Subject: Wrapper that drives itself round the pallet

Hello,

We build packaging machines and sell them through dealers. Many of their customers load pallets in several places, and have no room for a fixed machine at each. We want a self-propelled pallet stretch wrapper: an operator leads it to a standing load, hooks on the film and presses start. It then follows the load's outline by itself and winds film from bottom to top. We expect to sell 300 a year.

Loads stand on 144 mm high Euro pallets or 800 x 600 half pallets, up to 1.9 m high. The film must lap the pallet by at least 50 mm. Reels are 500 mm wide and 250 mm across, on a 76 mm core, and weigh 20 kg. Film pull must be adjustable up to 120 N and stay the same as the reel empties. Top speeds are 90 m/min on the floor and 90 mm/s for the film's height. Customers can keep 1.7 m clear round a load.

One charge must do 100 loads of 15 laps; ten hours on a 230 V socket must refill it. Floors are smooth, level, dry concrete indoors.

People walk nearby. The machine must stop before its body reaches someone whom it touches in front, and must not crush a foot under the film unit. We'll have it assessed to EN 415-6.

Parked, it must fit 2.0 x 1.5 m and pass a 2.4 m door. It may weigh 450 kg without film. Dealers unload it by crane, or with forks of 100 x 35 mm, and must be able to push it with a flat battery. They repair it on site with ordinary tools, so wearing parts should be standard ones.

Our aim is a works cost below EUR 6,000, with no more than EUR 20,000 of tooling in all.

Regards,
Product management

**Design reasoning**

**What the machine has to withstand**

The film's lower edge must come down to 94 mm, and its top must reach 1,900 mm. A 500 mm reel therefore needs at least 1,306 mm of lift. Four cases size the rest: a full reel at the top, film pull at 2.1 m, an emergency stop, and hanging from a crane. I estimate 350 kg, or 370 kg with a reel.

**Design decisions**

1. **The load steers the machine.** A powered steering axle with distance scanners would also follow an outline, but it adds a motor, scanners and software to a EUR 6,000 machine. I use a free front bogie with a feeler wheel on an arm.
   - A spring turns the bogie toward the load: 5.15 N/mm x 97 mm x 0.09 m = 45 N m at right lock.
   - The wheelbase is 627 mm and right lock is 38 degrees, so the rear axle's middle turns on 627 / tan 38 = 802 mm. That lets the machine turn about a load's corner.
   - At right lock the arm lands on a polyurethane buffer, which spares the kingpin. The kingpin runs in two 30205 taper bearings.

2. **The film unit stands behind the rear axle.** Further forward, the film would have to cross the body when it wraps the pallet. Behind, it runs clear at every height. The price is weight behind the axle, so eight 20 mm steel plates, 47 kg in all, lie in the nose. At 0.59 m ahead of the axle they give 28 kg m, about what mast, carriage and reel take away. By estimate the mass centre then lies 167 mm ahead of the axle with a full reel raised, and the steered wheels carry 167 / 627 = 27%.

3. **One bought transaxle drives both rear wheels.** Its differential lets them turn at different speeds in corners.
   - 2,700 rpm / 25 on a 265 mm wheel gives 90 m/min.
   - Its rated 37 N m gives 37 / 0.1325 = 279 N. Rolling takes 370 x 9.81 x 0.02 = 73 N, and film pull at most 120 N.
   - The brake's hand release is worked by a rod under the hood, for pushing. Its switch stops the drives from starting with the brake off.

4. **Stopping sets the nose.** The 5 N m motor brake gives 5 x 25 / 0.1325 = 943 N, or 2.5 m/s2. From 60 m/min that takes 0.20 m, plus about 0.09 m while the brake responds. The bumper band stands 332 mm ahead of the tiller, the first thing behind it. The band is 4 mm polycarbonate, which yields where a steel bar would strike. A safety cushion covers the underside of the film unit's floor plate. Both reach 126 mm from the reel's axis, under the whole reel. A plate just wide enough for the spindle would save 1.6 kg with its cushion, but the reel would overhang it by up to 73 mm on three sides, and could come down on a foot there. Windows keep the wider plate light.

5. **A closed chain lifts the carriage.** A hoisting rope would let the carriage hang up on an obstacle and then drop; a chain loop drives it both ways.
   - Carriage and reel weigh about 62 kg, or 610 N; the drive is rated at 900 N.
   - The 18-tooth sprocket has a radius of 36.6 mm, so 900 N takes 33 N m. At 90 mm/s the motor turns at 2,360 rpm through 100:1. Output is 81 W from a 200 W motor.
   - Eight acetal rollers guide the slide, 330 mm apart in height. With 610 N at 0.28 m, each loaded roller takes 610 x 0.28 / 0.33 / 2 = 260 N, light duty for its 6000 bearing, whose static rating is about 1.9 kN.
   - The mast is a 3 mm folded channel, 210 x 150 mm. Its back is shut but for a 10 mm slot. A fingertip still enters, and the slide's ribs pass 21 mm inside, where EN ISO 13857 asks for 80: a seal that parts round the slide's blade must close it.

6. **A separate roller sets the film pull.** A brake on the reel would be cheaper, but its pull would triple as the radius falls from 125 mm to about 40. The film instead wraps a roller of constant 100 mm diameter, held by an electromagnetic brake: 7.5 / 0.05 = 150 N at most. At 2.1 m height this tips the machine with 315 N m. With the mass taken on the centre line, its weight resists with about 370 x 9.81 x 0.23 = 830 N m at right lock. Backward, where the film also pulls, it resists with only 370 x 9.81 x 0.167 = 606 N m; a hard start takes part of that, and is to be tested.

7. **Batteries lie low, between the fork tubes.** Two 12 V, 110 Ah blocks fit end to end in the 180 mm gap. The tubes are 150 x 50 x 4 mm, so the pockets measure 142 x 42 mm inside. They also stiffen the 8 mm deck.

8. **The tooling limit chooses the covers.** Injection moulds for a body about a metre long would exceed EUR 20,000. Shell and hood are vacuum-formed ABS, 4 and 3 mm thick, with 2 degrees of draft on the shell's flanks. ABS alone would bend under the hood's torque hinges, so a folded aluminium frame and a steel bar are bonded under it.

9. **Cables move only where they must.** The tiller's lead passes through the hollow kingpin and merely twists there. The carriage's cable runs inside the mast, in a 960 mm energy chain.

**Making it, at 300 a year**

- Plates, brackets and mast: laser-cut steel, mostly S235, folded where needed. Holes near bends are drilled after folding.
- Chassis, bogie, slide and carriage frame: welded. Bearing seats stay in separate turned housings, so no large weldment needs boring.
- Arm and fork tubes: sawn from stock tube.
- Kingpin, stubs and housings: turned.
- Guide rollers, idler caps and reel holder: turned acetal, with no moulds.
- Bought: transaxle, lift gearmotor, wheels, bearings, chain, film brake, damper, hinges, batteries, charger, controllers, safety relay, switches.

**Assembly and service**

1. Weld and coat the frames.
2. Fit slide, chain, sensors and lift drive to the mast on a bench; bolt the mast to the chassis with six M10 screws.
3. Clamp in the transaxle and fit the rear wheels.
4. Fit kingpin housing, bogie, feeler arm, steering spring and nose plates.
5. Fit bumper, batteries, charger and electrical plate.
6. Bolt on the carriage; build up its rollers and film brake.
7. Close the mast; fit shell, hood and tiller.

The hood opens by 100 degrees on the electrics. Each of the three back covers comes off wherever the carriage is not.

**Check against the brief**

- Parked size: met as drawn, about 1,780 x 1,295 x 2,166 mm with a reel and the bogie at right lock, against 2,000 x 1,500 and a 2,400 mm door. The feeler's bow must turn forward beside the nose for parking; ahead of the wheel it would make the width 1,295 + 290 = 1,585 mm. At left lock the feeler reaches further forward.
- Mass: 350 kg estimated, against 450; 50 kg more would still pass. To be weighed.
- Film range: met. The lower edge stops at 64 mm, an 80 mm lap; the top edge reaches about 2,120 mm.
- Film pull: the brake's torque gives up to 150 N, independent of reel size. Its heat is to be tested: 120 N x 4.0 m of film a lap / 9.3 s = 52 W.
- Floor speed: the drive reaches 90 m/min, but not as delivered; see the next line.
- Stop before contact: to be tested at 60 m/min; the calculation gives 0.29 m against 0.33 m. That leaves out the rotor's inertia and up to 25 mm of push before the bumper trips, which may use up the 42 mm to spare: both have to be worked in, and the speed lowered if they do. The feeler wheel runs beside the band, almost level with its nose, and has no switch. It misses the need: a sprung bow with a safety switch must run at least 0.29 m ahead of it. At right lock the wheel moves almost square to the chassis, so the bow must swivel on the wheel's rod and let the load guide it, tested round half pallets. **Missed at 90 m/min**, which needs about 0.58 m. Machines leave set to 60; the full speed is behind a password, for fenced lanes. Would you accept 60 among people, or pay for a safety laser scanner?
- Lift speed: 90 mm/s by calculation; to be tested with a full reel.
- Clear floor: turning about a corner at right lock, the nose sweeps √(856² + 802²) + 361 = 1,534 mm from the turn's centre. That stays within 1.7 m only if the centre lies at most 166 mm outside the load, so the path round each pallet has to be worked out. To be tested, above all round half pallets.
- 100 loads a charge: a lap is about 9.3 m, so 15 laps take 2.3 minutes at 60 m/min. At 18 A that is 0.7 Ah a load, 70 of 110 Ah. To be tested.
- Charging: 70 Ah takes 4.7 hours at 15 A, which leaves 5 hours for the slower end of the charge. To be tested.
- Foot protection: missed; EN 415-6: to be assessed. The cushion reaches under the whole reel, but nothing catches the carriage if its chain breaks. The slide needs a catch that grips the tracks when the chain's pull is gone. Its grip, its release and its room in the mast have to be worked out, and it adds weight behind the axle.
- Forks, crane and pushing: provided for, with the reel taken off before a fork lift. Balance on the forks is to be tested: without a reel the mass centre lies about 202 mm ahead of the axle, only 20 mm inside the rear pocket's middle, and with one 15 mm outside it. The catch will move it further back. The pockets are closed tubes, 330 mm apart, in which 35 mm forks have 42 - 35 = 7 mm of play, so the machine can lean by 1.2 degrees but not fall off. The lifting eye is rated at 400 kg even across its axis.
- Standard wearing parts: partly met. Wheels, bearings and chain are standard; the acetal guide rollers are our own. Catalogue rollers must replace them, which may move the slide's holes. Hex keys, spanners and a screwdriver turn the screws; changing pressed-in bearings on site is to be tried.
- Cost and tooling: not costed; quotes for parts and forming tools have to settle both before release. Laser-cut sheet, formed covers, passive steering and bought drives serve it.

Weak spots that I accept: 47 kg of dead weight in the nose, and a long nose that widens the lane. The feeler's push stays open: it is about 160 N when running straight, which may shift a light load. How light are your lightest? They may need a weaker steering spring. Two more need a limit. The mass centre lies close to the rear fork pocket, so the reel comes off before a fork lift. There is also little margin against tipping back. With a full reel raised, and the mass centre about 0.63 m high, the steered wheels lift at 9.81 x 0.167 / 0.63 = 2.6 m/s2, and the brake gives 2.5. Reverse is therefore held to 0.5 m/s. From there even a dead stop can raise the mass centre by only 0.5² / (2 x 9.81) = 0.013 m, and tipping over takes √(0.167² + 0.63²) - 0.63 = 0.022 m. This is to be worked out again with the catch.

**Not safe yet round feet, feeler and mast**

The model that follows still lacks the feeler's bow, the carriage's catch, the mast slot's seal and the catalogue rollers. Bow, catch and seal hold up its release; the rollers don't.

design.py (build123d, millimetres) builds the pieces and their assembly, and ends with product, the parts list, where each made piece names the folder of its shop programs. Its other words: bodies: what moves as one, the first standing still; joins: how the copies of a body hold; joints: a tree, each at 0 in the pose drawn; stops: copies that meet at the end of a range; loops: pins that close a linkage; couples: gears, screws, belts and cables; rolls: how it runs on the floor; springs: their two ends; cables: drawn only; order: each copy with the way it comes from, and how far; show: about six seconds of the product at work; along: threaded on before the wire is fixed; carries: the load of its use; yearly: how many are made in a year; spec: the ratings, loads, sizes and flows of such a product; drives: what moves each axis; tools: tool points with their payload; unit: two parts of one bought reducer or screw. Part 1 of 6:

FILE: design.py
"""Self-propelled pallet stretch wrapper. The bumper points to -x; the origin lies on the floor under the middle of the rear axle."""

import functools
import math

from build123d import *


# ---------------------------------------------------------------- chassis
HALF_WIDTH, SIDE_T, SIDE_FOOT, SIDE_REAR = 365, 6, 23, -137
INSIDE = HALF_WIDTH - SIDE_T
BUMPER_NOTCH, NOTCH_TOP, SIDE_HOLE, SIDE_HOLE_AT = -548, 151, 8, (-533, 52)
ARM_NOTCH = -449  # the right plate lets the feeler arm swing into its buffer
FORK_W, FORK_H, FORK_WALL, FORK_R, FORK_X = 150, 50, 4, 6, (-512, -182)
FORK_FRONT, WELL_FRONT, WELL_REAR = FORK_X[0] - FORK_W / 2, FORK_X[0] + FORK_W / 2, FORK_X[1] - FORK_W / 2
WELL_X = (WELL_FRONT + WELL_REAR) / 2
DECK_Z, DECK_T, DECK_NOSE, DECK_REAR = 279, 8, -700, 50
DECK_TOP, FORK_Z = DECK_Z + DECK_T, DECK_Z - FORK_H
TRAY_T, TRAY_Z = 6, 90
TRAY_HALF = (WELL_REAR - WELL_FRONT) / 2 + FORK_R + TRAY_T
BATTERY, BATTERY_Y, BATTERY_POLE = (175, 330, 240), 166, (50, 125)  # 12 V 110 Ah block
BATTERY_TOP = TRAY_Z + TRAY_T + BATTERY[2]
STRAP_T, STRAP_W, STRAP_SPAN, STRAP_PAD, PAD_SQUEEZE = 3, 40, 110, (150, 36, 5), 1
RAIL_T, RAIL_H, SHELL_SCREW_X, SHELL_SCREW_Z = 5, 32, [-534 + 177 * k for k in range(4)], 303
MAST_PLATE_T, MAST_PLATE_FOOT, MAST_PLATE_TOP, MAST_BOLT_Y, MAST_BOLT_Z = 12, 105, 560, 70, (212, 350, 520)
GUSSET_T, GUSSET_RUN, GUSSET_Y = 8, 200, 92
INLET_AT, INLET_CUT, INLET_SCREW, EARTH_AT = (-200, 150), (27.5, 32), 20, (-200, 80)  # IEC 60320 C14 inlet and earth screw in the right plate
# Two stacks of plates in the nose balance mast, carriage and reel, which stand behind the axle, and give the steered wheels their grip
WEIGHT_T, WEIGHT_PLATES, WEIGHT_SCREWS, WEIGHT_SLOT = 20, 4, [(-655, 150), (-600, 270)], 20
WEIGHT_EDGE = [(-482, 125), (-482, 272), (-550, 272), (-550, 340), (-630, 340), (-685, 250), (-720, 125)]

# ---------------------------------------------------------------- traction
REAR_D, REAR_RIM, REAR_W, REAR_Y = 265, 225, 80, 310
AXLE_Z = REAR_D / 2
AXLE_SEAT, AXLE_END, SHOULDER_Y, HANGER_T, HANGER_BOLT, AXLE_CAP_T = 56, 268, 205, 20, 45, 12
AXLE_CAP_GAP, HANGER_PLAY = 1, 2  # the hangers' legs end short of the caps, which so squeeze the axle; its shoulders go in between the hangers as welded
HANGER_Y = SHOULDER_Y + HANGER_PLAY + HANGER_T / 2
SHAFT_D, SHAFT_END, SHAFT_SEAT, KEY, KEYWAY = 25, 340, 55, (8, 7, 45), (4, 3.3)  # shaft end 25 x 55; DIN 6885 key, and its depth in shaft and hub
GEARBOX_Y, GEARBOX_WALL, MOTOR_D, MOTOR_L, MOTOR_RISE = (90, 176), 5, 110, 190, 7
SOCKET_AT, BRAKE_L = 20, 36  # on both motors
TRACTION_BRAKE_D, RELEASE_AT, RELEASE_LEAN, RELEASE_SWING = 102, 24, 17, 5  # the brake's hand release is worked from under the hood
RELEASE_BOSS, RELEASE_BOSS_D, RELEASE_ROD, RELEASE_THREAD = 72, 14, (8, 420), 12
RELEASE_SWITCH = (20, 25, 16)  # width, length and height of the switch that watches the release
PINIONS, STAGE_RATIO = (15, 27), 5  # pitch diameters of the motor's and the lay shaft's pinion

# ---------------------------------------------------------------- steering; the bogie's own frame has its heading along -x
KINGPIN_X, RIGHT_LOCK, LEFT_LOCK = -627, 38, 60
BOGIE = Location((KINGPIN_X, 0, 0), (0, 0, -RIGHT_LOCK))
FRONT_D, FRONT_RIM, FRONT_W, FRONT_Y, FRONT_BORE = 200, 146, 50, 118, 20
AXLE_SHOULDER, AXLE_HALF, AXLE_THREAD = FRONT_Y - FRONT_W / 2, FRONT_Y + FRONT_W / 2 - 0.5, 18
BOX_FRONT, BOX_REAR, BOX_HALF, BOX_T, BOX_FLOOR, BOX_TOP, BOX_TOP_T = -192, 125, 35, 6, 58, 205, 8
EAR_R, EAR_ROOT, EAR_TOP = 15, -146, 92  # the ears that carry the tiller run back along the floor, and up the cheeks
TAPER = (25, 52, 16.25, 15, 13)  # 30205: bore, outside, overall, inner ring, outer ring
HOUSING_D, HOUSING_FOOT, HOUSING_FLANGE, HOUSING_FLANGE_T, HOUSING_BOLTS = 72, 218, 116, 12, 47
CUP_Z, SEAL = (243, 280), (32, 7)
LEVER_Z, LEVER_T, LEVER_W, LEVER_R, KINGPIN_SQUARE, KINGPIN_BORE = 309, 20, 40, 90, 21, 10
STOP_D, STOP_R, STOP_H, STOP_FLOOR = 24, 80, 34, 22  # at left lock
STOP_LEAD = math.degrees(math.asin((LEVER_W + STOP_D) / 2 / STOP_R))
STEERING_BUFFER, STEERING_BUFFER_STUD, STEERING_BUFFER_Y = (50, 45), (10, 28), 290  # at right lock the feeler arm lands on it, and spares the kingpin
# The lever's hub is an eccentric. An analogue sensor reads the steering angle off it: the gap grows from 1.6 at right lock to 5.7 straight ahead
ECCENTRIC_R, ECCENTRIC_THROW, CORNER_GAP, CORNER_L = 40, 7, 1, 50
CORNER_TAB, TAB_REACH, TAB_CLIP_AT = (30, 5, 68), 44, (-36, 5)  # the sensor's tab: width, thickness and place; it reaches forward for the clip of the tiller's lead
POST_D, POST_SPIGOT, POST_TOP, POST_NECK, SPRING_Z, SPRING_REACH, ANCHOR_T = 20, 14, 440, (12, 8), 428, 325, 6
EYE_EDGE, EYE_PLAY, EYE_D = 10, 1.2, 7  # a hook's wire lies off the middle of its hole

# ---------------------------------------------------------------- tiller and feeler
PIVOT, PIVOT_HOLE, TILLER_FOLD = (-213, 56), 12.2, 52
TILLER = BOGIE * Location((PIVOT[0], 0, PIVOT[1]))
TILLER_TUBE, TILLER_LEAN, TILLER_FOOT, TILLER_SHIN, TILLER_R, TILLER_SWEEP, TILLER_NECK = (30, 2, 4), 9, 26, 140, 685, 71, 40
HUB_D, HUB_L, LUG_AT, LUG_T, TILLER_CABLE_AT = 22, 55, (30, 100), 6, 36
DAMPER_PIN, DAMPER_LUG_AT, DAMPER_HOLES = (-32, 108), (22, 62), (8.2, 6.1)  # an oil damper lets the tiller rise at 0.4 m/s when it is let go
DAMPER_TUBE, DAMPER_ROD, DAMPER_SHUT, DAMPER_STROKE, CLEVIS = (15, 134), (6, 123), 162, 70, 12
HEAD_TUBE, HEAD_FROM, HEAD_L, HEAD_PLATE_T, ROCKER = (60, 50, 2, 4), 5, 128, 3, (37, 21)
GRIP_D, GRIP_WALL, GRIP_R, GRIP_OUT, GRIP_FROM, GRIP_TO, GRIP_DROP = 20, 2, 45, 110, 105, -85, 3
BUFFER, BUFFER_STUD, TILLER_BUFFER_Z = (20, 25), 10, 186
ARM_TUBE, ARM_X, ARM_Z, ARM_ELBOW, ARM_TURN, ARM_CLIMB = (40, 3, 5), -126, 180, 490, 52, 34
ARM_FLANGE_T, ARM_BOLTS, ARM_SHORT, ARM_RISER, ARM_REACH, CLAMP_L = 8, (33, 150, 186), 45, 140, 310, 90
ARM_BOLT_AT = [(ARM_X + side * ARM_BOLTS[0], z) for side in (-1, 1) for z in ARM_BOLTS[1:]]
ROD_D, ROD_Z, ROD_L = 25, 41, 350
FEELER_D, FEELER_W, FEELER_RIM, FEELER_HUB, FEELER_Z, COLLAR_25 = 320, 100, 150, 76, 135, (25, 40, 16, 8)

# ---------------------------------------------------------------- bumper
BAND_Z, BAND_H, BAND_T, BAND_R, BAND_CENTRE, BUMPER_STROKE = 92, 110, 4, 361, -856, 12
BAND_END = BUMPER_NOTCH - BUMPER_STROKE
BAR_W, BAR_T, BAND_SCREW_Z = 22, 5, 30
BRACKET_T, BRACKET_X, PIN_Y, PIN_Z, PIN_L = 5, -546, 322, 35, 70
PIN_THREAD, BALL_BUSH, SEAT_WASHER = 14, (10, 19, 29), (10.5, 20, 2)
GUIDE, GUIDE_BORE, GUIDE_SCREW_Z, COUNTERSINK = (30, 60, 100), BALL_BUSH[1] + 0.04, 16, 13.5
GUIDE_X = BRACKET_X + PIN_L - GUIDE[0] / 2
# A roller lever leans on each flank of the band, 150 ahead of its clamp, and trips when the band moves 4 in or out: within 25 of a push from any side
SIDE_SWITCH, SIDE_SWITCH_X, SIDE_SWITCH_SCREW, SIDE_ROLLER, SIDE_ROLLER_X = (30, 40), -640, (10, 8), 18, -732
TONGUE_Y, TONGUE_H, TONGUE_CLIP_AT = 297, 34, (-40, -5)  # the bracket's tongue carries that switch, 55 inside the band

# ---------------------------------------------------------------- mast; its own frame starts at the middle of its front face
MAST_X, MAST_Y = DECK_REAR + MAST_PLATE_T, -50
MAST = Location((MAST_X, MAST_Y, 0))
MAST_W, MAST_D, MAST_T, MAST_SLOT, MAST_FOOT, MAST_TOP = 210, 150, 3, 73, 50, 2110
CAP_SKIRT, EYE_X = 18, 28
EYE_BAR = (45, 20)  # its width and thickness
FOOT_SKIRT, CAP_SCREW_SPAN, CAP_SCREW_IN, DRAIN_AT = 24, 106, 11, (120, 0)
CAP_SCREW_X = ((MAST_D - CAP_SCREW_SPAN) / 2, (MAST_D + CAP_SCREW_SPAN) / 2)
TRACK_X, TRACK_T, TRACK_W = 93, 10, 25  # both tracks are clamped to one gauge bar for welding, and are masked for the coat
TRACK_Y, TRACK_L = MAST_W / 2 - MAST_T - TRACK_W, MAST_TOP - MAST_FOOT - 44
NUT_BAR, NUT_BAR_Z = (10, 25, 360), (MAST_BOLT_Z[0] + MAST_BOLT_Z[-1]) / 2
CAP_BAR, SENSOR_BAR = (6, 15, 126), (5, 15, 42)  # tapped flat bars, welded to the mast's wall
COVER_T, COVER_OUT, COVER_FACET, COVER_TOP, COVER_KNEE, COVER_FOOT = 1.5, 95, 44, 2094, 1704, 1615
COVER_SCREW_Y, CHIN_SCREW = 85, 30  # the head cover's two lower screws lie so far up its chin
COVER_LUG, COVER_SCREW_X = (10, 32, 60), -12  # the lugs' thickness, reach and height; the two upper screws
LAMP_Z = 1561
# The mast's back is shut but for a slot of 10, too narrow for a finger: by a strip on the left, and by three covers on the right
BACK_T, BACK_R, BACK_EDGE, BACK_LIP, BACK_SLOT, BLADE_Y = 3, 4, 97, 15, 10, -6
BACK_L, BACK_GAP, BACK_SCREW_Y, BACK_SCREW_PITCH = 685, 1, 86, 310  # a cover comes off wherever the carriage is not
STRIP_SLOT = 7.5  # the long strip's screws lie in slots, as the welded mast shrinks
CHAIN_PITCH, CHAIN_TEETH, CHAIN_RUN, CHAIN_X, DRIVE_Z, LIFT_RATIO = 12.7, 18, 145, 43, 2005, 100  # ISO 606 08B-1
CHAIN_R = CHAIN_PITCH / 2 / math.sin(math.pi / CHAIN_TEETH)
IDLER_Z = DRIVE_Z - CHAIN_RUN * CHAIN_PITCH
REDUCER_BOLTS, WORM_AT, LIFT_MOTOR = 26.5, (-40, 40), (76, 180)  # size 40 worm reducer
DRIVE_PLATE_T, DRIVE_PLATE, PULSE_TAB, PULSE_GAP = 6, (196, 100), (30, 56, 70), 1  # the tab's width, reach and drop
TENSIONER, TENSIONER_Z = (30, 40, 100), 90  # 18 of take-up
TENSION_X = MAST_T + TENSIONER[0] / 2
HARNESS_Y, HARNESS_Z, TRUNKING, TRUNKING_Z = 74, (590, 1700), (35, 1.5, 1320), 630  # it ends under the drive plate
SENSOR_TRUNKING, SENSOR_TRUNKING_AT, SENSOR_LEAD, PULSE_LEAD_Z, PULSE_CLIP_Y = (15, 1, 255), (45, 295), 18, 1895, 25  # a lead turns so far from its sensor
LOOP_Y, LOOP_D, WEB_CLIP_Z, PLATE_CLIP_AT, BAR_CLIP_Y, BAR_CLIP_X = -31, 6, 110, (70, 15), 30, 40  # the carriage's cable, and its clips on slide, drive plate and eye bar
ENERGY_CHAIN, CHAIN_END, FIXED_END_Z, MOVING_END_Z = (15, 23, 960), (36, 27, 7.5), 1125, 45  # height, width, length; an end bracket's length, and its screws along and across
STRIP_CLIP_Z, TIE_AT = range(1200, 2041, 280), (125, 9)
LIFT_DOWN, LIFT_UP = 770, 830
SLIDE_Z = MAST_FOOT + BUFFER[1] + LIFT_DOWN
SLIDE_H = MAST_TOP - BUFFER[1] - LIFT_UP - SLIDE_Z
CHEEK_T, CHEEK_Y, CHEEK_FRONT, CHEEK_REAR, CHEEK_WINDOW = 6, 70, 48, 136, (82, 122, 200)
FACE_X, FACE, FACE_BOLT, FACE_WINDOWS = 164, (160, 340), (70, 150), [(-64, -20), (8, 64)]  # the plate that the carriage is bolted to
BLADE_SLOPE, RIB_Z, RIB_REAR, KEY_HOLE = 40, 120, 132, 8  # a key reaches the comb's screws through the carriage's back plate
ROLLER_D, ROLLER_LIP, ROLLER_END, ROLLER_GAP, WEB_X, WEB_H = 40, 22, 40, 0.25, 64, 260
ROLLER_HOLE, ROLLER_SLOT, ROLLER_SHIMS, FLANGE_PLAY = 10.2, 4, 2, 1  # the rear rollers are set to the track in slots, and all are shimmed to its edge
ROLLER_AT = [(TRACK_X + side * (TRACK_T / 2 + ROLLER_GAP + ROLLER_D / 2), end * (SLIDE_H / 2 - ROLLER_END)) for side in (-1, 1) for end in (-1, 1)]
SLIDE = MAST * Location((0, 0, SLIDE_Z + SLIDE_H / 2))
COMB_Z, COMB_T, COMB_TEETH, COMB_SCREW = IDLER_Z + 67.5 * CHAIN_PITCH, 6, 5, (16, 18)  # the slide's teeth lie between the chain's rollers, and clear the idler with the buffers pressed
COMB_REACH, COMB_SLOT, SPROCKET_KEY = 46, 12, (6, 6, 20)  # the comb covers the sensors' faces; it slides back in slots to take the chain
SENSOR, SENSOR_HOLES, SENSOR_SEAT = (26, 40, 28), 13, 18
# They see the comb, 4 away, 15 before the slide meets its lower buffers and 25 before the upper. The film's edge then comes down to 64 above the floor
SENSOR_AT = [(8, COMB_Z - LIFT_DOWN - 10), (8, COMB_Z + LIFT_UP)]

# ---------------------------------------------------------------- film carriage; its own frame starts at the foot of its back plate
CARRIAGE_Z = 811
CARRIAGE = Location((MAST_X + FACE_X, 0, CARRIAGE_Z))
FLOOR_T, BACK_PLATE_T, ROOF_T, FRAME_H, LID_H, LID_T = 8, 3, 5, 569, 82, 1.5
ROOF_TOP = FRAME_H + ROOF_T
FRAME_LEFT, FRAME_RIGHT, FRAME_RETURN, LID_L, LID_Y, LID_SCREW = -152, 235, 70, 311, (-109, 260), (175, 14)
VENT_Y, VENT_T, VENT_L, VENT_X, VENT_Z, VENT_RINGS, VENT_SCREW_X, VENT_SCREW_Z = -107, 2, 206, 123, (86, 490), (13, 24, 35), 59, (25, 285, 545)
CORNER_X, CORNER_Y, CORNER_T, CORNER_H, CORNER_SLANT = (274, 326), -113, 2, 611, 12
REEL_AT, SPINDLE_D, SPINDLE_L, HOLDER_H, CORE_FIT, HOLDER_FLAT, CLIP_Z = (213, -242), 15, 425, 94, 75, 32, 38  # for the 76 mm film core
COLLAR_15, CONE_TOP, FLAT_FOOT, CLIP_T, CLIP_FACING, CLIP_HOLES, CLIP_PILOT = (15, 25, 12, 6), 10, 12, 0.8, 225, 11, 2.7
IDLER_AT, IDLER_TUBE, IDLER_GAP, IDLER_FLANGE = ((264, -83), (250, 20)), (40, 3), 5, 3  # the second one wraps the film 220 degrees round the brake roller
DISTANCE_TUBE, CAP_BORE, IDLER_SEAT = (16, 1.5), 23, (35, 18)
BRAKE_AT, DRUM, DRUM_Z, DRUM_END_T, DRUM_SKIRT, SLEEVE_D = (164, 60), (88.9, 2), (6, 540), 16, 16, 100  # the skirt covers the lower housing
SEAT_T, PILOT_T, UPPER_SEAT, LOWER_SEAT = 14, 4, (130, 58, 104), (76, 29, 46)  # bearing housings: diameter, radius of their screws, hole for their pilot
STUB_D, STUB_FLAT, STUB_THREAD, END_FLOAT = 22, 8, 16, 2  # the upper bearing locates the roller, and its lower stub floats
MAGNET, MAGNET_FLANGE_T, HUB_H, HUB_SCREW_Z = (100, 22), 3, 44, 38  # the film's electromagnetic brake, set from the panel
MAGNET_Z = ROOF_TOP + SEAT_T
BOX_SCREWS, PHOTOCELL_AT = [(y, z) for y in (160, 220) for z in (204, 333)], (40, 530)
MAT_T, MAT_LEAD = 10, (18, 200)  # the switch mat under the floor plate
FLOOR_REACH = 126  # from the reel's axis, so that plate and mat lie under the whole reel, 250 across
# Windows (x from, to, y from, to) keep the carriage light: raised with a full reel, it must not tip the robot backward
FLOOR_WINDOWS = [(30, 105, -60, 180), (125, 270, 115, 180), (125, 220, -60, 5), (105, 150, -285, -135), (276, 321, -285, -135)]
ROOF_WINDOWS = [(22, 90, -82, 232), (108, 288, 138, 232), (108, 238, -82, -18)]
CARRIAGE_CABLE = (MAST_Y + BLADE_Y, SLIDE.position.Z + FACE[1] / 2 + 7 - CARRIAGE_Z)

# ---------------------------------------------------------------- springs: wire, outside, active coils, free, fitted
STEERING_WIRE = 7
HOOK_AT = (POST_NECK[0] + STEERING_WIRE) / 2
STEERING_SPRING = (STEERING_WIRE, 70, 19, 236, SPRING_REACH + HOOK_AT - EYE_PLAY)  # 45 N m at right lock, 58 straight ahead
TILLER_SPRING = (3.5, 24, 62, 262, 302)
BUMPER_SPRING = (1, 13, 14, 48, PIN_L - GUIDE[0] - SEAT_WASHER[2])  # the four trip at 27 N; the band itself folds from about 50 N
REEL_SPRING = (2, 21.5, 3, 24, 16)

# ---------------------------------------------------------------- shell and hood
NOSE, NOSE_RUN, NOSE_RISE, NOSE_Z, NOSE_PLAN_R = -790, 765, 815, 160, 560  # the front: an ellipse in side view, an arc in plan
BROW_X, BROW_Z, BROW_SLOPE = -346, 927, 60  # the rise in front of the panel
TAIL, TAIL_R, TAIL_PLAN_R = 200, 1650, 1100
FLANK, DRAFT, FLANK_KNEE, FLANK_R = 366, 2, 330, 1300  # half width at the deck, draft, where the crown begins, its radius
CONSOLE_Y, CONSOLE_Z, CONSOLE_SLOPE = -231, 822, 26  # the sloping plane that carries the panel
RIDGE_Y, RIDGE_Z, RIDGE_SLOPE = 25, 947, 35  # the slope on the feeler's side
BLEND, TAIL_BLEND = 50, 40
SHELL_WALL, HOOD_WALL, HOOD_GAP = 4, 3, 2
SHELL_FOOT, SHELL_RIM, SKIRT_Z, SHELL_SLOT, SHELL_HOLE = 160, 224, 170, 5, 6.5
SHELL_EDGE = [(-900, 100), (-900, SHELL_RIM), (FORK_FRONT - 7, SHELL_RIM), (FORK_FRONT - 7, DECK_Z + 2, 12), (80, DECK_Z + 2, 70), (128, SKIRT_Z), (300, SKIRT_Z), (300, 100)]
DISH_X, DISH_Z, DISH_R, DISH_DEPTH, DISH_WALL, LOCK_Z = -255, 578, 92, 18, 44, 555  # the arched hollow round the lock
HOOD_TILT, HOOD_BASE = 35, 450  # the hood is drawn and trimmed at this angle from upright
HOOD = Location((0, 0, 0), (HOOD_TILT, 0, 0))
HOOD_EDGE = [(-580, 515, 35), (-580, 55, 120), (-497, -23, 80), (-331, -23, 8), (-300, 17, 40), (-222, 17, 60), (-175, -23, 14), (-15, -23, 70), (40, 35, 90), (40, 612, 30),
             (-330, 612, 400)]
HOOD_OPENING = [(-558, 485, 35), (-558, 75, 120), (-485, -5, 70), (-375, -5, 20), (-355, -25, 20), (-155, -25, 20), (-135, -5, 20), (-25, -5, 60), (18, 50, 80), (18, 600, 15),
                (-330, 600, 400)]
HOOD_WINDOW = [(-262, 305, 12), (-18, 305, 12), (-18, 498, 12), (-262, 498, 12)]  # under the panel
HINGE_X, HINGE_Y, HINGE_AXIS, HOOD_OPEN, HOOD_CLIP_Y = (-210, -50), 185, 8, 100, 80  # the hood swings up on the feeler's side
HINGE_W, HINGE_T, LEAF_L, STRAP_L, HINGE_SCREW = 40, 3, 34, 118, 10
HINGE_BAR, HINGE_BAR_R, HINGE_BAR_HOLE = (5, 100, 300), 15, 40  # its hole leaves room for the key switch's nut and its wrench
LOCK_BARREL, LOCK_CAM, LOCK_PAD, LOCK_EDGE = (16, 16), (30, 13, 2), (16.5, 10.2), 18  # the cam reaches behind the post's edge, so far below the lock
PANEL_AT, PANEL_SIZE, PANEL_T, PANEL_SCREW = (-140, -125), (316, 236), 2, (143, 88)
GASKET_T, PANEL_GAP = 3, 2  # spacers leave the foam squeezed by a third
HOOD_FRAME_T, HOOD_FRAME_R, HOOD_FRAME_EDGE, HOOD_FRAME_CORNERS = 3, 4, 8, (8, 20)  # its bends' radius; its edge beyond the screws; its corners at panel and hinges
HOOD_FRAME_KNEES, HOOD_FRAME_WINDOW = (-145, 115), 98  # its bends, from the hinges and from the panel's middle; its window's edges, from that middle
STOP_BUTTON, START_BUTTON, BUTTON_HOLE = (30, -66), (-15, -60), 22.3  # IEC 60947-5 holes of 22.3
DISPLAY_AT, DISPLAY, KEYPAD_AT, KEYPAD = [(12, v) for v in (-8, 32, 72)], (60, 28), (-78, 22), (92, 140)

# ---------------------------------------------------------------- electrics: place on the plate (y, z), then width, height and depth
PLATE_X, PLATE_T, PLATE_HALF, PLATE_TOP, PLATE_SCREW_X, PLATE_SCREW_Y = -192, 4, 260, 640, -168, (-220, 0, 220)
GEAR = {
    "traction": ((-150, 565), (170, 115, 55)),
    "lift": ((30, 580), (120, 80, 40)),
    "relay": ((135, 575), (45, 100, 90)),
    "beeper": ((210, 580), (70, 45, 30)),
    "contactor": ((-215, 425), (55, 90, 60)),
    "fuse": ((-150, 425), (40, 110, 35)),
    "plug": ((-90, 425), (38, 90, 20)),
    "terminals": ((190, 430), (110, 60, 45)),
    "lift contactor": ((215, 505), (70, 36, 40)),
}
BOARD_AT, BOARD, BOARD_INSET, BOARD_PROP, STANDOFF = (35, 440), (130, 90, 1.6), 5, 26, 10
BOARD_PLUGS = {name: (u, 36) for name, u in {"start": -48, "lamp": -37, "low": -25, "high": -12, "pulse": 1, "carriage": 15, "lift": 30, "display": 46}.items()}
BOARD_PLUGS |= {name: (u, -36) for name, u in {"supply": -44, "beeper": -22, "relay": -8, "corner": 8, "rocker": 22, "traction": 44}.items()}
GROMMETS, MOTOR_CABLE_AT, BUMPER_CABLE_AT = (36, 16, 10), (-60, -175), [(FORK_FRONT - 25, y) for y in (-180, 180)]  # the grommets' holes, and where they lie in the deck
CHARGER_AT, CHARGER, MAINS_CABLE_AT, CABLE_HOLDER_X = (-50, 160), (180, 120, 70), (-90, 75), -520
P_CLIP = (10, 1.2, 8.5)  # a cable clip's width and band, and its screw's distance from the cable
LEAD_D, BUNDLE_D, MAINS_D, MAINS_CLIP_Y = 4, 10, 7, (130, 240)  # the mains lead is clipped under the rear fork tube
BUNDLE_X, BUNDLE_Y = -452, 115  # the leads in the nose lie on the deck, 95 under the steering spring; they gather here and cross the right battery
DECK_CLIP_X, DECK_CLIP_Y, BUNDLE_CLIP_Z, TRAY_CLIP_Y, TRAY_CLIP_Z = (-560, -490), 60, (372, 472), 260, (35, 85)
LOCK_POST_T, LOCK_POST_X, LOCK_POST_KNEE, LOCK_POST_SCREW_Y = 4, (-243, -203), 430, (-312, -288)

PITCH = {3: 0.5, 4: 0.7, 5: 0.8, 6: 1, 8: 1.25, 10: 1.5, 12: 1.75, 20: 2.5}
CUP_PRESS, BALL_PRESS, STUB_PRESS, PLASTIC_PRESS = 0.04, 0.015, 0.05, 0.08  # interference on the diameter: a taper cup and a ball bearing in steel, a stub in aluminium, and seats in acetal
CLEAR = {3: 3.4, 4: 4.5, 5: 5.5, 6: 6.6, 8: 9, 10: 11, 12: 13.5}
X, Y, Z = Vector(1, 0, 0), Vector(0, 1, 0), Vector(0, 0, 1)
SIDES = (-1, 1)
ON_FLOOR = (Align.CENTER, Align.CENTER, Align.MIN)


# ================================================================ helpers
def sin(a):
    return math.sin(math.radians(a))


def cos(a):
    return math.cos(math.radians(a))


def tan(a):
    return math.tan(math.radians(a))


def ring(radius, count, start=0):
    return [(radius * cos(start + 360 * k / count), radius * sin(start + 360 * k / count)) for k in range(count)]


def at(point, way=Z, across=None):
    """The place at a point with its z axis along way, and its x axis along across."""
    return Location(Plane(Vector(point), x_dir=across, z_dir=way))


def outline(corners):
    """A face through corners (u, v), or (u, v, radius) where they are rounded."""
    turns = []
    for before, corner, after in zip(corners[-1:] + corners[:-1], corners, corners[1:] + corners[:1]):
        point, radius = Vector(*corner[:2]), corner[2] if len(corner) > 2 else 0
        back, on = ((Vector(*other[:2]) - point).normalized() for other in (before, after))
        half = back.get_angle(on) / 2
        turns.append((point + back * radius / tan(half), point + (back + on).normalized() * radius * (1 / sin(half) - 1), point + on * radius / tan(half)) if radius else (point,))
    edges = [Edge.make_three_point_arc(*turn) for turn in turns if len(turn) == 3]
    edges += [Edge.make_line(a[-1], b[0]) for a, b in zip(turns, turns[1:] + turns[:1]) if (a[-1] - b[0]).length > 1e-6]
    face = Face(Wire(edges))
    return face if face.normal_at().Z > 0 else -face


def oblong(u0, u1, v0, v1, radius=0):
    return outline([(u0, v0, radius), (u1, v0, radius), (u1, v1, radius), (u0, v1, radius)])


def folded(line, t, radius=None):
    """The section of a sheet that lies to the left of the line, with its bends."""
    points, radius = [Vector(*p) for p in line], radius or t
    ways = [(b - a).normalized() for a, b in zip(points, points[1:])]
    near, far = [], []
    for point, before, after in zip(points, ways[:1] + ways, ways + ways[-1:]):
        turn = before.cross(after).Z
        other = point + Z.cross(before + after) * t / (1 + before.dot(after))
        near.append((point.X, point.Y, (radius + t * (turn > 0)) * (abs(turn) > 1e-6)))
        far.append((other.X, other.Y, (radius + t * (turn < 0)) * (abs(turn) > 1e-6)))
    return outline(near + far[::-1])


def box_section(w, h, wall, radius):
    return Face(oblong(-w / 2, w / 2, -h / 2, h / 2, radius).outer_wire(), [oblong(wall - w / 2, w / 2 - wall, wall - h / 2, h / 2 - wall, radius - wall).outer_wire()])


def block(x0, x1, y0, y1, z0, z1, mode=Mode.ADD):
    with Locations(((x0 + x1) / 2, (y0 + y1) / 2, (z0 + z1) / 2)):
        Box(abs(x1 - x0), abs(y1 - y0), abs(z1 - z0), mode=mode)


def rounds(points, way, d, length, mode=Mode.ADD):
    with Locations(*[at(p, way) for p in points]):
        Cylinder(d / 2, length, align=ON_FLOOR, mode=mode)


def holes(points, way, d, depth):
    rounds(points, way, d, depth, Mode.SUBTRACT)


def blind(points, way, d, depth):
    """Drilled holes that end in the drill's point."""
    holes(points, way, d, depth)
    with Locations(*[at(Vector(p) + Vector(way) * depth, way) for p in points]):
        Cone(d / 2, 0, d / 2 / tan(59), align=ON_FLOOR, mode=Mode.SUBTRACT)


def core(d):
    return round(d - PITCH[d] + 0.001, 1)


def tapped(points, way, d, depth):
    """Blind threads, drilled three pitches deeper."""
    blind(points, way, core(d), depth + 3 * PITCH[d])
    holes(points, way, d, depth)


def turned(*corners):
    """Revolves a half section, given as (diameter, z), about z."""
    revolve(Plane.XZ * outline([(c[0] / 2, *c[1:]) for c in corners]), Axis.Z)


def hexagon(flats, z0, z1, mode=Mode.ADD):
    extrude(Plane.XY.offset(z0) * outline(ring(flats / 2 / cos(30), 6)), z1 - z0, mode=mode)


def mitre(z, angle, about, keep):
    """Saws a bar that lies along z at an angle; keep is the way in which the bar stays."""
    with Locations(at((0, 0, z), (Z * -keep).rotate(about, angle))):
        Box(200, 200, 100, align=ON_FLOOR, mode=Mode.SUBTRACT)


SIDE_VIEW = Plane.XZ  # sketches in (x, z); they are extruded toward -y
END_VIEW = Plane.YZ  # sketches in (y, z); they are extruded toward +x


# ================================================================ standard parts
SOCKET_HEAD = {3: (5.5, 2.5), 4: (7, 3), 5: (8.5, 4), 6: (10, 5), 8: (13, 6), 10: (16, 8), 12: (18, 10)}
BUTTON_HEAD = {3: (5.7, 1.65, 2), 4: (7.6, 2.2, 2.5), 5: (9.5, 2.75, 3), 6: (10.5, 3.3, 4), 8: (14, 4.4, 5)}
SHOULDER_HEAD = {6: (10, 4.5), 8: (13, 5.5), 10: (16, 7), 12: (18, 9)}
FLATS = {4: 7, 5: 8, 6: 10, 8: 13, 10: 16, 12: 18, 20: 30}
WELD_NUT = {8: (14, 6.5, 10.5, 0.9)}  # DIN 929: across flats, height, the sheet's hole, and the height of the collar in it


@functools.cache
def cap_screw(d, length):
    head, key = SOCKET_HEAD[d]
    with BuildPart() as screw:
        turned((0, -length), (d - 1, -length), (d, 0.5 - length), (d, 0), (head, 0), (head, 0.9 * d), (head - 0.2 * d, d), (0, d))
        hexagon(key, 0.45 * d, d, Mode.SUBTRACT)
    return screw.part


@functools.cache
def button_screw(d, length):
    head, high, key = BUTTON_HEAD[d]
    with BuildPart() as screw:
        turned((0, -length), (d - 1, -length), (d, 0.5 - length), (d, 0), (head, 0), (head, 0.15 * high), (0.8 * head, 0.62 * high, d / 2), (0.45 * head, high), (0, high))
        hexagon(key, 0.35 * high, high, Mode.SUBTRACT)
    return screw.part


@functools.cache
def hex_bolt(d, length):
    with BuildPart() as bolt:
        turned((0, -length), (d - 1, -length), (d, 0.5 - length), (d, 0), (0, 0))
        hexagon(FLATS[d], 0, {10: 6.4, 12: 7.5}[d])
    return bolt.part


@functools.cache
def countersunk_screw(d, length):
    with BuildPart() as screw:  # ISO 10642
        turned((0, -length), (d - 1, -length), (d, 0.5 - length), (d, -0.62 * d), (2.24 * d, 0), (0, 0))
        hexagon(2 * d / 3, -0.43 * d, 0, Mode.SUBTRACT)
    return screw.part


@functools.cache
def set_screw(d, length):
    with BuildPart() as screw:
        turned((0, -length), (d - 1.2, -length), (d, 0.6 - length), (d, 0), (0, 0))
        hexagon(d / 2, -length / 3, 0, Mode.SUBTRACT)
    return screw.part


def make_clip_screw():
    with BuildPart() as screw:  # tapping screw 3.5 x 13
        turned((0, -13), (0.7, -13), (3.5, -10.2), (3.5, 0), (6.6, 0), (6.6, 1.7), (4.5, 2.9), (0, 2.9))
    return screw.part


@functools.cache
def shoulder_screw(d, length, thread, thread_length):
    head, high = SHOULDER_HEAD[d]
    with BuildPart() as screw:  # ISO 7379
        turned((0, -length - thread_length), (thread, -length - thread_length), (thread, -length), (d - 0.03, -length), (d - 0.03, 0), (head, 0), (head, high), (0, high))
        hexagon(d / 2, 2, high, Mode.SUBTRACT)
    return screw.part


@functools.cache
def nut(d, high, insert=0):
    with BuildPart() as piece:
        hexagon(FLATS[d], 0, high)
        if insert:
            rounds([(0, 0, high)], Z, 0.9 * FLATS[d], insert)
        holes([(0, 0, 0)], Z, d, high + insert)
    return piece.part


@functools.cache
def weld_nut(d):
    flats, high, hole, collar_h = WELD_NUT[d]
    with BuildPart() as piece:
        hexagon(flats, 0, high)
        rounds([(0, 0, 0)], -Z, hole - 0.1, collar_h)
        holes([(0, 0, -collar_h)], Z, d, high + collar_h)
    return piece.part


@functools.cache
def washer(bore, outside, thick):
    with BuildPart() as piece:
        turned((bore, 0), (outside, 0), (outside, thick), (bore, thick))
    return piece.part


BEARINGS = {6000: (10, 15.1, 26, 8), 6001: (12, 17.1, 28, 8), 6004: (20, 27, 42, 12)}


def inner_ring(size):
    bore, shoulder, _, wide = BEARINGS[size]
    return washer(bore, shoulder, wide)


def outer_ring(size):
    _, shoulder, outside, wide = BEARINGS[size]
    return washer(shoulder + 0.2, outside, wide)


def make_taper_cup():
    _, outside, _, _, wide = TAPER
    with BuildPart() as cup:
        turned((42, 0), (outside, 0), (outside, wide), (48.4, wide))
    return cup.part


def make_taper_cone():
    bore, _, overall, wide, cup = TAPER
    with BuildPart() as cone:
        turned((bore, overall - wide), (42.5, overall - wide), (48.3, cup), (36, cup + 1), (36, overall), (bore, overall))
    return cone.part


@functools.cache
def collar(bore, outside, high, screw):
    with BuildPart() as piece:  # DIN 705 A
        turned((bore + 0.04, 0), (outside, 0), (outside, high), (bore + 0.04, high))
        holes([(0, 0, high / 2)], X, screw, outside)
    return piece.part


def make_key(size):
    wide, high, length = size
    with BuildPart() as key:  # DIN 6885 A
        with BuildSketch():
            SlotOverall(length, wide)
        extrude(amount=high)
    return key.part


def keyway(place, size):
    """Cuts the seat of a key whose foot lies at place."""
    wide, high, length = size
    extrude(place * oblong(-length / 2, length / 2, -wide / 2, wide / 2, wide / 2), high, mode=Mode.SUBTRACT)


def make_buffer(size=BUFFER, screw=(6, BUFFER_STUD)):
    (d, high), (stud_d, stud_l) = size, screw
    with BuildPart() as buffer:
        turned((0, -stud_l), (stud_d, -stud_l), (stud_d, 0), (d, 0), (d, high, d / 20), (0, high))
    return buffer.part


def make_grommet(hole, wall):
    bore, lip = 0.7 * hole, hole + 2 + hole // 18
    with BuildPart() as grommet:
        turned((bore, -2), (lip, -2, 0.8), (lip, 0), (hole, 0), (hole, wall), (lip, wall), (lip, wall + 2, 0.8), (bore, wall + 2))
    return grommet.part


def clip_rise(d):
    return d / 2 + P_CLIP[1]


def clip_reach(d):
    return d / 2 + P_CLIP[2]


def make_p_clip(d):
    """The cable runs along y; the screw lies toward +x."""
    wide, band, _ = P_CLIP
    with BuildPart() as clip:
        with BuildSketch(SIDE_VIEW):
            add(oblong(0, clip_reach(d) + wide / 2, 0, 2 * band))
            with Locations((0, clip_rise(d))):
                Circle(clip_rise(d))
                Circle(d / 2, mode=Mode.SUBTRACT)
        extrude(amount=wide / 2, both=True)
        holes([(clip_reach(d), 0)], Z, 4.4, 2 * band)
    return clip.part


def clip_screws(clips, d):
    return [clip * Pos(clip_reach(d), 0, 2 * P_CLIP[1]) for clip in clips]


def clip_threads(clips, d, deep, cut=holes):
    """The M4 threads under clips that stand at these places."""
    for clip in clips:
        cut([(clip * Pos(clip_reach(d), 0)).position], -Plane(clip).z_dir, 4, deep)


def make_cable_holder(d):
    with BuildPart() as holder:
        extrude(oblong(-12, 12, -12, 12, 3), 2)
        block(-5, 5, -d / 2 - 2, d / 2 + 2, 2, 12 + d / 2)
        holes([(-5, 0, 10)], X, d + 0.2, 10)
    return holder.part


def make_barrel_switch(d, length):
    with BuildPart() as switch:  # a threaded barrel, its sensing face at z = 0
        turned((0, 0), (d, 0), (d, -length), (0.75 * d, -length), (0.75 * d, -length - 6), (0, -length - 6))
    return switch.part


def make_spring(size):
    wire, outside, _, _, fitted = size
    with BuildPart() as spring:
        turned((outside - 2 * wire, 0), (outside, 0), (outside, fitted), (outside - 2 * wire, fitted))
    return spring.part


def make_tension_spring(size):
    """From the middle of one hook's wire to the other's; both hooks lie in the x-z plane."""
    wire, outside, _, _, fitted = size
    mean, coil = outside - wire, 0.7 * outside
    with BuildPart() as spring:
        turned((mean - wire, coil), (outside, coil), (outside, fitted - coil), (mean - wire, fitted - coil))
        with Locations(at((0, 0, mean / 2), Y, -Z), at((0, 0, fitted - mean / 2), Y, Z)):
            Torus(mean / 2, wire / 2)
        block(-outside, outside, -outside, outside, 0, fitted, Mode.INTERSECT)
    return spring.part


# ================================================================ chassis
def from_kingpin(radius, angle):
    return KINGPIN_X + radius * cos(angle), radius * sin(angle)


LEVER_TIP, STOP_AT = from_kingpin(LEVER_R, 0), from_kingpin(STOP_R, RIGHT_LOCK + LEFT_LOCK + STOP_LEAD)  # at right lock the lever stands square to its spring
SPRING_ANCHOR = (LEVER_TIP[0], LEVER_TIP[1] - SPRING_REACH)
HOUSING_SCREWS = [(KINGPIN_X + u, v) for u, v in ring(HOUSING_BOLTS, 4, 45)]
STRAP_SCREWS = [(WELL_X + end * (STRAP_SPAN + 5), side * BATTERY_Y) for side in SIDES for end in SIDES]
CHARGER_SCREWS = [(CHARGER_AT[0] + end * (CHARGER[0] / 2 - 8), CHARGER_AT[1]) for end in SIDES]
LOCK_POST_SCREWS = [(sum(LOCK_POST_X) / 2, y) for y in LOCK_POST_SCREW_Y]
STACK_SCREWS = [(x, side * y) for side in SIDES for x, y in WEIGHT_SCREWS]
# Where clips stand on deck, fork tube, battery tray and sensor tab, each in that piece's frame
DECK_BUNDLE_CLIPS = [*[at((x, -BUNDLE_Y, DECK_T), Z, Y) for x in DECK_CLIP_X], *[at((BUNDLE_X, side * DECK_CLIP_Y, DECK_T), Z, -X) for side in SIDES]]
DECK_LEAD_CLIPS = [at((x, BUNDLE_Y, DECK_T), Z, -Y) for x in DECK_CLIP_X]
FORK_CLIPS = [at((INLET_AT[0] - FORK_X[1], FORK_H / 2, y), Y, X) for y in MAINS_CLIP_Y]
TRAY_CLIPS = [clip for side, (_, y) in zip(SIDES, BUMPER_CABLE_AT) for clip in (at((-TRAY_HALF, side * TRAY_CLIP_Y, TRAY_CLIP_Z[0]), -X, Z), at((-TRAY_HALF, y, TRAY_CLIP_Z[1]), -X, Y * -side))]
TAB_CLIP = Pos(*TAB_CLIP_AT, CORNER_TAB[1])


def make_deck():
    x, y, _ = RELEASE.position + RELEASE_WAY * (DECK_Z + DECK_T / 2 - RELEASE.position.Z) / cos(RELEASE_LEAN)
    with BuildPart() as deck:
        with BuildSketch():
            add(outline([(DECK_REAR, -INSIDE, 3), (DECK_REAR, INSIDE, 3), (FORK_FRONT, INSIDE), (DECK_NOSE, 90, 40), (DECK_NOSE, -90, 40), (FORK_FRONT, -INSIDE)]))
            add(oblong(WELL_FRONT, WELL_REAR, -BATTERY[1] - 4, BATTERY[1] + 4, 4), mode=Mode.SUBTRACT)  # battery well
            add(oblong(x - 8, x + 8, y - 8, y + 20, 7), mode=Mode.SUBTRACT)  # for the brake's release rod
            with Locations((KINGPIN_X, 0)):
                Circle(HOUSING_D / 2 + 0.25, mode=Mode.SUBTRACT)
            with Locations(MOTOR_CABLE_AT):
                Circle(GROMMETS[0] / 2, mode=Mode.SUBTRACT)
            with Locations(*BUMPER_CABLE_AT, MAINS_CABLE_AT):
                Circle(GROMMETS[1] / 2, mode=Mode.SUBTRACT)
        extrude(amount=DECK_T)
        holes([*HOUSING_SCREWS, *STACK_SCREWS, STOP_AT], Z, 8, DECK_T)
        holes([(PLATE_SCREW_X, y) for y in PLATE_SCREW_Y] + STRAP_SCREWS + CHARGER_SCREWS + LOCK_POST_SCREWS, Z, 6, DECK_T)
        clip_threads(DECK_BUNDLE_CLIPS, BUNDLE_D, DECK_T)
        clip_threads(DECK_LEAD_CLIPS, LEAD_D, DECK_T)
    return deck.part


def make_counterweight():
    """A plate of the right stack; the left stack's lie upside down."""
    x, y = BUMPER_CABLE_AT[1]
    with BuildPart() as weight:
        with BuildSketch():
            add(outline([(*corner, 10) for corner in WEIGHT_EDGE]))
            add(oblong(x - WEIGHT_SLOT / 2, x + WEIGHT_SLOT / 2, 0, y + WEIGHT_SLOT / 2 + 1, WEIGHT_SLOT / 2), mode=Mode.SUBTRACT)  # lets the bumper's lead out along the deck
        extrude(amount=WEIGHT_T / 2, both=True)
        holes([(x, y, -WEIGHT_T / 2) for x, y in WEIGHT_SCREWS], Z, CLEAR[8], WEIGHT_T)
    return weight.part


def make_fork_tube():
    with BuildPart() as tube:
        extrude(box_section(FORK_W, FORK_H, FORK_WALL, FORK_R), HALF_WIDTH, both=True)
        clip_threads(FORK_CLIPS, MAINS_D, FORK_WALL)  # drains in the front tube
    return tube.part


def make_side_plate(right=False):
    front = [(ARM_NOTCH, FORK_Z), (ARM_NOTCH, NOTCH_TOP, 4)] if right else [(FORK_FRONT, FORK_Z), (FORK_FRONT, NOTCH_TOP, 2)]
    seats = [(GUIDE_X, BAND_Z + end * GUIDE_SCREW_Z, SIDE_T * (not right)) for end in SIDES]
    with BuildPart() as plate:
        with BuildSketch():
            add(outline([(BUMPER_NOTCH, SIDE_FOOT, 2), (SIDE_REAR, SIDE_FOOT, 2), (SIDE_REAR, FORK_Z), (WELL_REAR, FORK_Z), (WELL_REAR, DECK_Z), (WELL_FRONT, DECK_Z), (WELL_FRONT, FORK_Z),
                         *front, (BUMPER_NOTCH, NOTCH_TOP)]))
            with Locations(SIDE_HOLE_AT):
                Circle(SIDE_HOLE / 2, mode=Mode.SUBTRACT)
            if right:
                with Locations(INLET_AT):
                    RectangleRounded(*INLET_CUT, 2, mode=Mode.SUBTRACT)
        extrude(amount=SIDE_T)
        if right:
            holes([(INLET_AT[0] + end * INLET_SCREW, INLET_AT[1]) for end in SIDES], Z, 3, SIDE_T)
            holes([EARTH_AT], Z, CLEAR[5], SIDE_T)
        with Locations(*[at(seat, -Z if right else Z) for seat in seats]):
            CounterSinkHole(CLEAR[6] / 2, COUNTERSINK / 2, SIDE_T, 90)
    return plate.part


def make_battery_tray():
    with BuildPart() as tray:
        with BuildSketch(SIDE_VIEW):
            add(folded([(-TRAY_HALF, FORK_Z - TRAY_Z), (-TRAY_HALF, 0), (TRAY_HALF, 0), (TRAY_HALF, FORK_Z - TRAY_Z)], TRAY_T))
        extrude(amount=INSIDE, both=True)
        holes([(0, side * BATTERY_Y, 0) for side in SIDES], Z, 20, TRAY_T)  # drains
        clip_threads(TRAY_CLIPS, LEAD_D, TRAY_T)
    return tray.part


def flank_at(z):
    return FLANK - (z - DECK_Z) * tan(DRAFT)


SHELL_SCREW_WAY = Vector(0, cos(DRAFT), sin(DRAFT))
RAIL_X, RAIL_Y = (SHELL_SCREW_X[0] + SHELL_SCREW_X[-1]) / 2, flank_at(DECK_TOP) - (SHELL_WALL + RAIL_T) / cos(DRAFT)


def make_shell_rail():
    """The flat bar that the shell is screwed to, from its inner foot; it leans with the shell's draft, and is welded to the deck on its inner side only."""
    half, screws = RAIL_X - SHELL_SCREW_X[0] + 25, (SHELL_SCREW_Z - DECK_TOP) / cos(DRAFT) - (SHELL_WALL + RAIL_T) * tan(DRAFT)
    with BuildPart() as rail:
        block(-half, half, 0, RAIL_T, 0, RAIL_H)
        holes([(x - RAIL_X, 0, screws) for x in SHELL_SCREW_X], Y, 5, RAIL_T)
    return rail.part


def make_mast_plate():
    with BuildPart() as plate:
        with BuildSketch(END_VIEW):
            add(oblong(-MAST_W / 2, MAST_W / 2, MAST_PLATE_FOOT, MAST_PLATE_TOP, 8))
            with Locations(*[(side * MAST_BOLT_Y, z) for side in SIDES for z in MAST_BOLT_Z]):
                Circle(CLEAR[10] / 2, mode=Mode.SUBTRACT)
        extrude(amount=MAST_PLATE_T)
    return plate.part

def make_gusset():
    high = MAST_PLATE_TOP - DECK_TOP - 10
    with BuildPart() as gusset:
        with BuildSketch(SIDE_VIEW):
            add(outline([(-12, 0), (0, 12), (0, high), (-15, high, 3), (-GUSSET_RUN, 15, 3), (-GUSSET_RUN, 0)]))
        extrude(amount=GUSSET_T / 2, both=True)
    return gusset.part


def make_axle_hanger():
    half, seat, top = HANGER_BOLT + 15, AXLE_SEAT / 2, DECK_Z - AXLE_Z
    foot = AXLE_CAP_GAP - seat
    with BuildPart() as hanger:
        with BuildSketch(SIDE_VIEW):
            add(outline([(-half, foot), (-seat - 0.3, foot), (-seat - 0.3, seat), (seat + 0.3, seat), (seat + 0.3, foot), (half, foot), (half, 50), (DECK_REAR - 8, top),
                         (-half - 25, top), (-half, 50)]))
        extrude(amount=HANGER_T / 2, both=True)
        tapped([(end * HANGER_BOLT, 0, foot) for end in SIDES], Z, 10, 22)
    return hanger.part


def make_axle_cap():
    with BuildPart() as cap:
        with BuildSketch():
            RectangleRounded(2 * HANGER_BOLT + 36, 36, 4)
            with GridLocations(2 * HANGER_BOLT, 0, 2, 1):
                Circle(CLEAR[10] / 2, mode=Mode.SUBTRACT)
        extrude(amount=AXLE_CAP_T)
    return cap.part


def make_battery_strap():
    high, wall = BATTERY_TOP + STRAP_PAD[2] - PAD_SQUEEZE - DECK_TOP, BATTERY[0] / 2 + 2.5
    with BuildPart() as strap:
        with BuildSketch(SIDE_VIEW):
            add(folded([(-STRAP_SPAN - 20, 0), (-wall, 0), (-wall, high), (wall, high), (wall, 0), (STRAP_SPAN + 20, 0)], STRAP_T))
        extrude(amount=STRAP_W / 2, both=True)
        holes([(x - WELL_X, 0, 0) for x, _ in STRAP_SCREWS[:2]], Z, CLEAR[6], STRAP_T)
    return strap.part


def make_battery_pad():
    with BuildPart() as pad:
        Box(*STRAP_PAD, align=ON_FLOOR)
    return pad.part


def make_battery():
    with BuildPart() as battery:
        Box(*BATTERY, align=ON_FLOOR)
        fillet(battery.edges(), 5)
        poles = [(BATTERY_POLE[0], end * BATTERY_POLE[1], BATTERY[2]) for end in SIDES]
        rounds(poles, Z, 22, 6)
        rounds(poles, Z, 8, 18)  # M8 terminals
    return battery.part


# ================================================================ traction: one bought transaxle
def up_the_gearbox(reach):
    return -reach * cos(MOTOR_RISE), reach * sin(MOTOR_RISE)


LAY_AT, MOTOR_AT = (up_the_gearbox(pinions * (1 + STAGE_RATIO) / 2) for pinions in (PINIONS[1], sum(PINIONS)))
RELEASE_WAY = Z.rotate(Axis.Y, RELEASE_LEAN)
RELEASE = at((MOTOR_AT[0], GEARBOX_Y[0] - MOTOR_L - RELEASE_AT, AXLE_Z + MOTOR_AT[1]), RELEASE_WAY, Y.cross(RELEASE_WAY))


def make_transaxle():
    with BuildPart() as axle:
        rounds([(0, -AXLE_END, 0)], Y, 52, 2 * AXLE_END)
        for wall, mode in ((0, Mode.ADD), (GEARBOX_WALL, Mode.SUBTRACT)):
            with BuildSketch(SIDE_VIEW.offset(wall - GEARBOX_Y[1])):
                Circle(76 - wall)
                with Locations(MOTOR_AT):
                    Circle(MOTOR_D / 2 + 5 - wall)
                add(outline([(0, 72 - wall), (MOTOR_AT[0], MOTOR_AT[1] + 56 - wall), (MOTOR_AT[0], MOTOR_AT[1] - 56 + wall), (0, wall - 72)]))
            extrude(amount=GEARBOX_Y[1] - GEARBOX_Y[0] - 2 * wall, mode=mode)
        for side in SIDES:
            near, shoulder, far = (side * (SHOULDER_Y + reach) for reach in (-10, 0, 30))
            block(-AXLE_SEAT / 2, AXLE_SEAT / 2, near, far, -AXLE_SEAT / 2, AXLE_SEAT / 2)
            # a shoulder inside each hanger backs up the clamp against the side load of a turn
            block(-AXLE_SEAT / 2 - 8, AXLE_SEAT / 2 + 8, near, shoulder, -AXLE_SEAT / 2, AXLE_SEAT / 2 + 8)
        holes([(0, -AXLE_END, 0)], Y, SHAFT_D + 0.1, 2 * AXLE_END)
        holes([(MOTOR_AT[0], GEARBOX_Y[0], MOTOR_AT[1])], Y, PINIONS[0] + 0.1, GEARBOX_WALL)
        holes([(LAY_AT[0], GEARBOX_Y[0] + 1, LAY_AT[1])], Y, 20.1, GEARBOX_Y[1] - GEARBOX_Y[0] - 2)
    return axle.part


def make_lay_shaft():
    """The gears are drawn just inside their pitch circles, along z from the gearbox's motor face."""
    wheel, pinion, end = PINIONS[0] * STAGE_RATIO - 1, PINIONS[1] - 0.5, GEARBOX_Y[1] - GEARBOX_Y[0] - 1.1
    with BuildPart() as shaft:
        turned((0, 1.1), (20, 1.1), (20, 16), (wheel, 16), (wheel, 36), (pinion, 36), (pinion, 76), (20, 76), (20, end), (0, end))
    return shaft.part


def make_differential():
    wheel, bore, end = PINIONS[1] * STAGE_RATIO - 0.5, SHAFT_D + 0.1, GEARBOX_Y[1] - GEARBOX_Y[0] - GEARBOX_WALL - 0.1
    with BuildPart() as cage:
        turned((bore, GEARBOX_WALL + 0.1), (44, GEARBOX_WALL + 0.1), (44, 16), (80, 24, 8), (80, 52), (wheel, 52), (wheel, 72), (44, 72), (44, end), (bore, end))
    return cage.part


def make_half_shaft(side):
    """Along z from the middle of the axle, toward its wheel."""
    inner, seat = side * sum(GEARBOX_Y) / 2 + 0.25, SHAFT_END - SHAFT_SEAT
    with BuildPart() as shaft:
        turned((0, inner), (SHAFT_D, inner), (SHAFT_D, AXLE_END + 0.5), (34, AXLE_END + 0.5), (34, seat), (SHAFT_D - 0.02, seat), (SHAFT_D - 0.02, SHAFT_END - 1), (SHAFT_D - 2, SHAFT_END),
               (0, SHAFT_END))
        keyway(WHEEL_KEY, KEY)
        holes([(0, 0, SHAFT_END)], -Z, 10, 26)
    return shaft.part


WHEEL_KEY = at((SHAFT_D / 2 - KEYWAY[0], 0, SHAFT_END - SHAFT_SEAT / 2), X, Z)
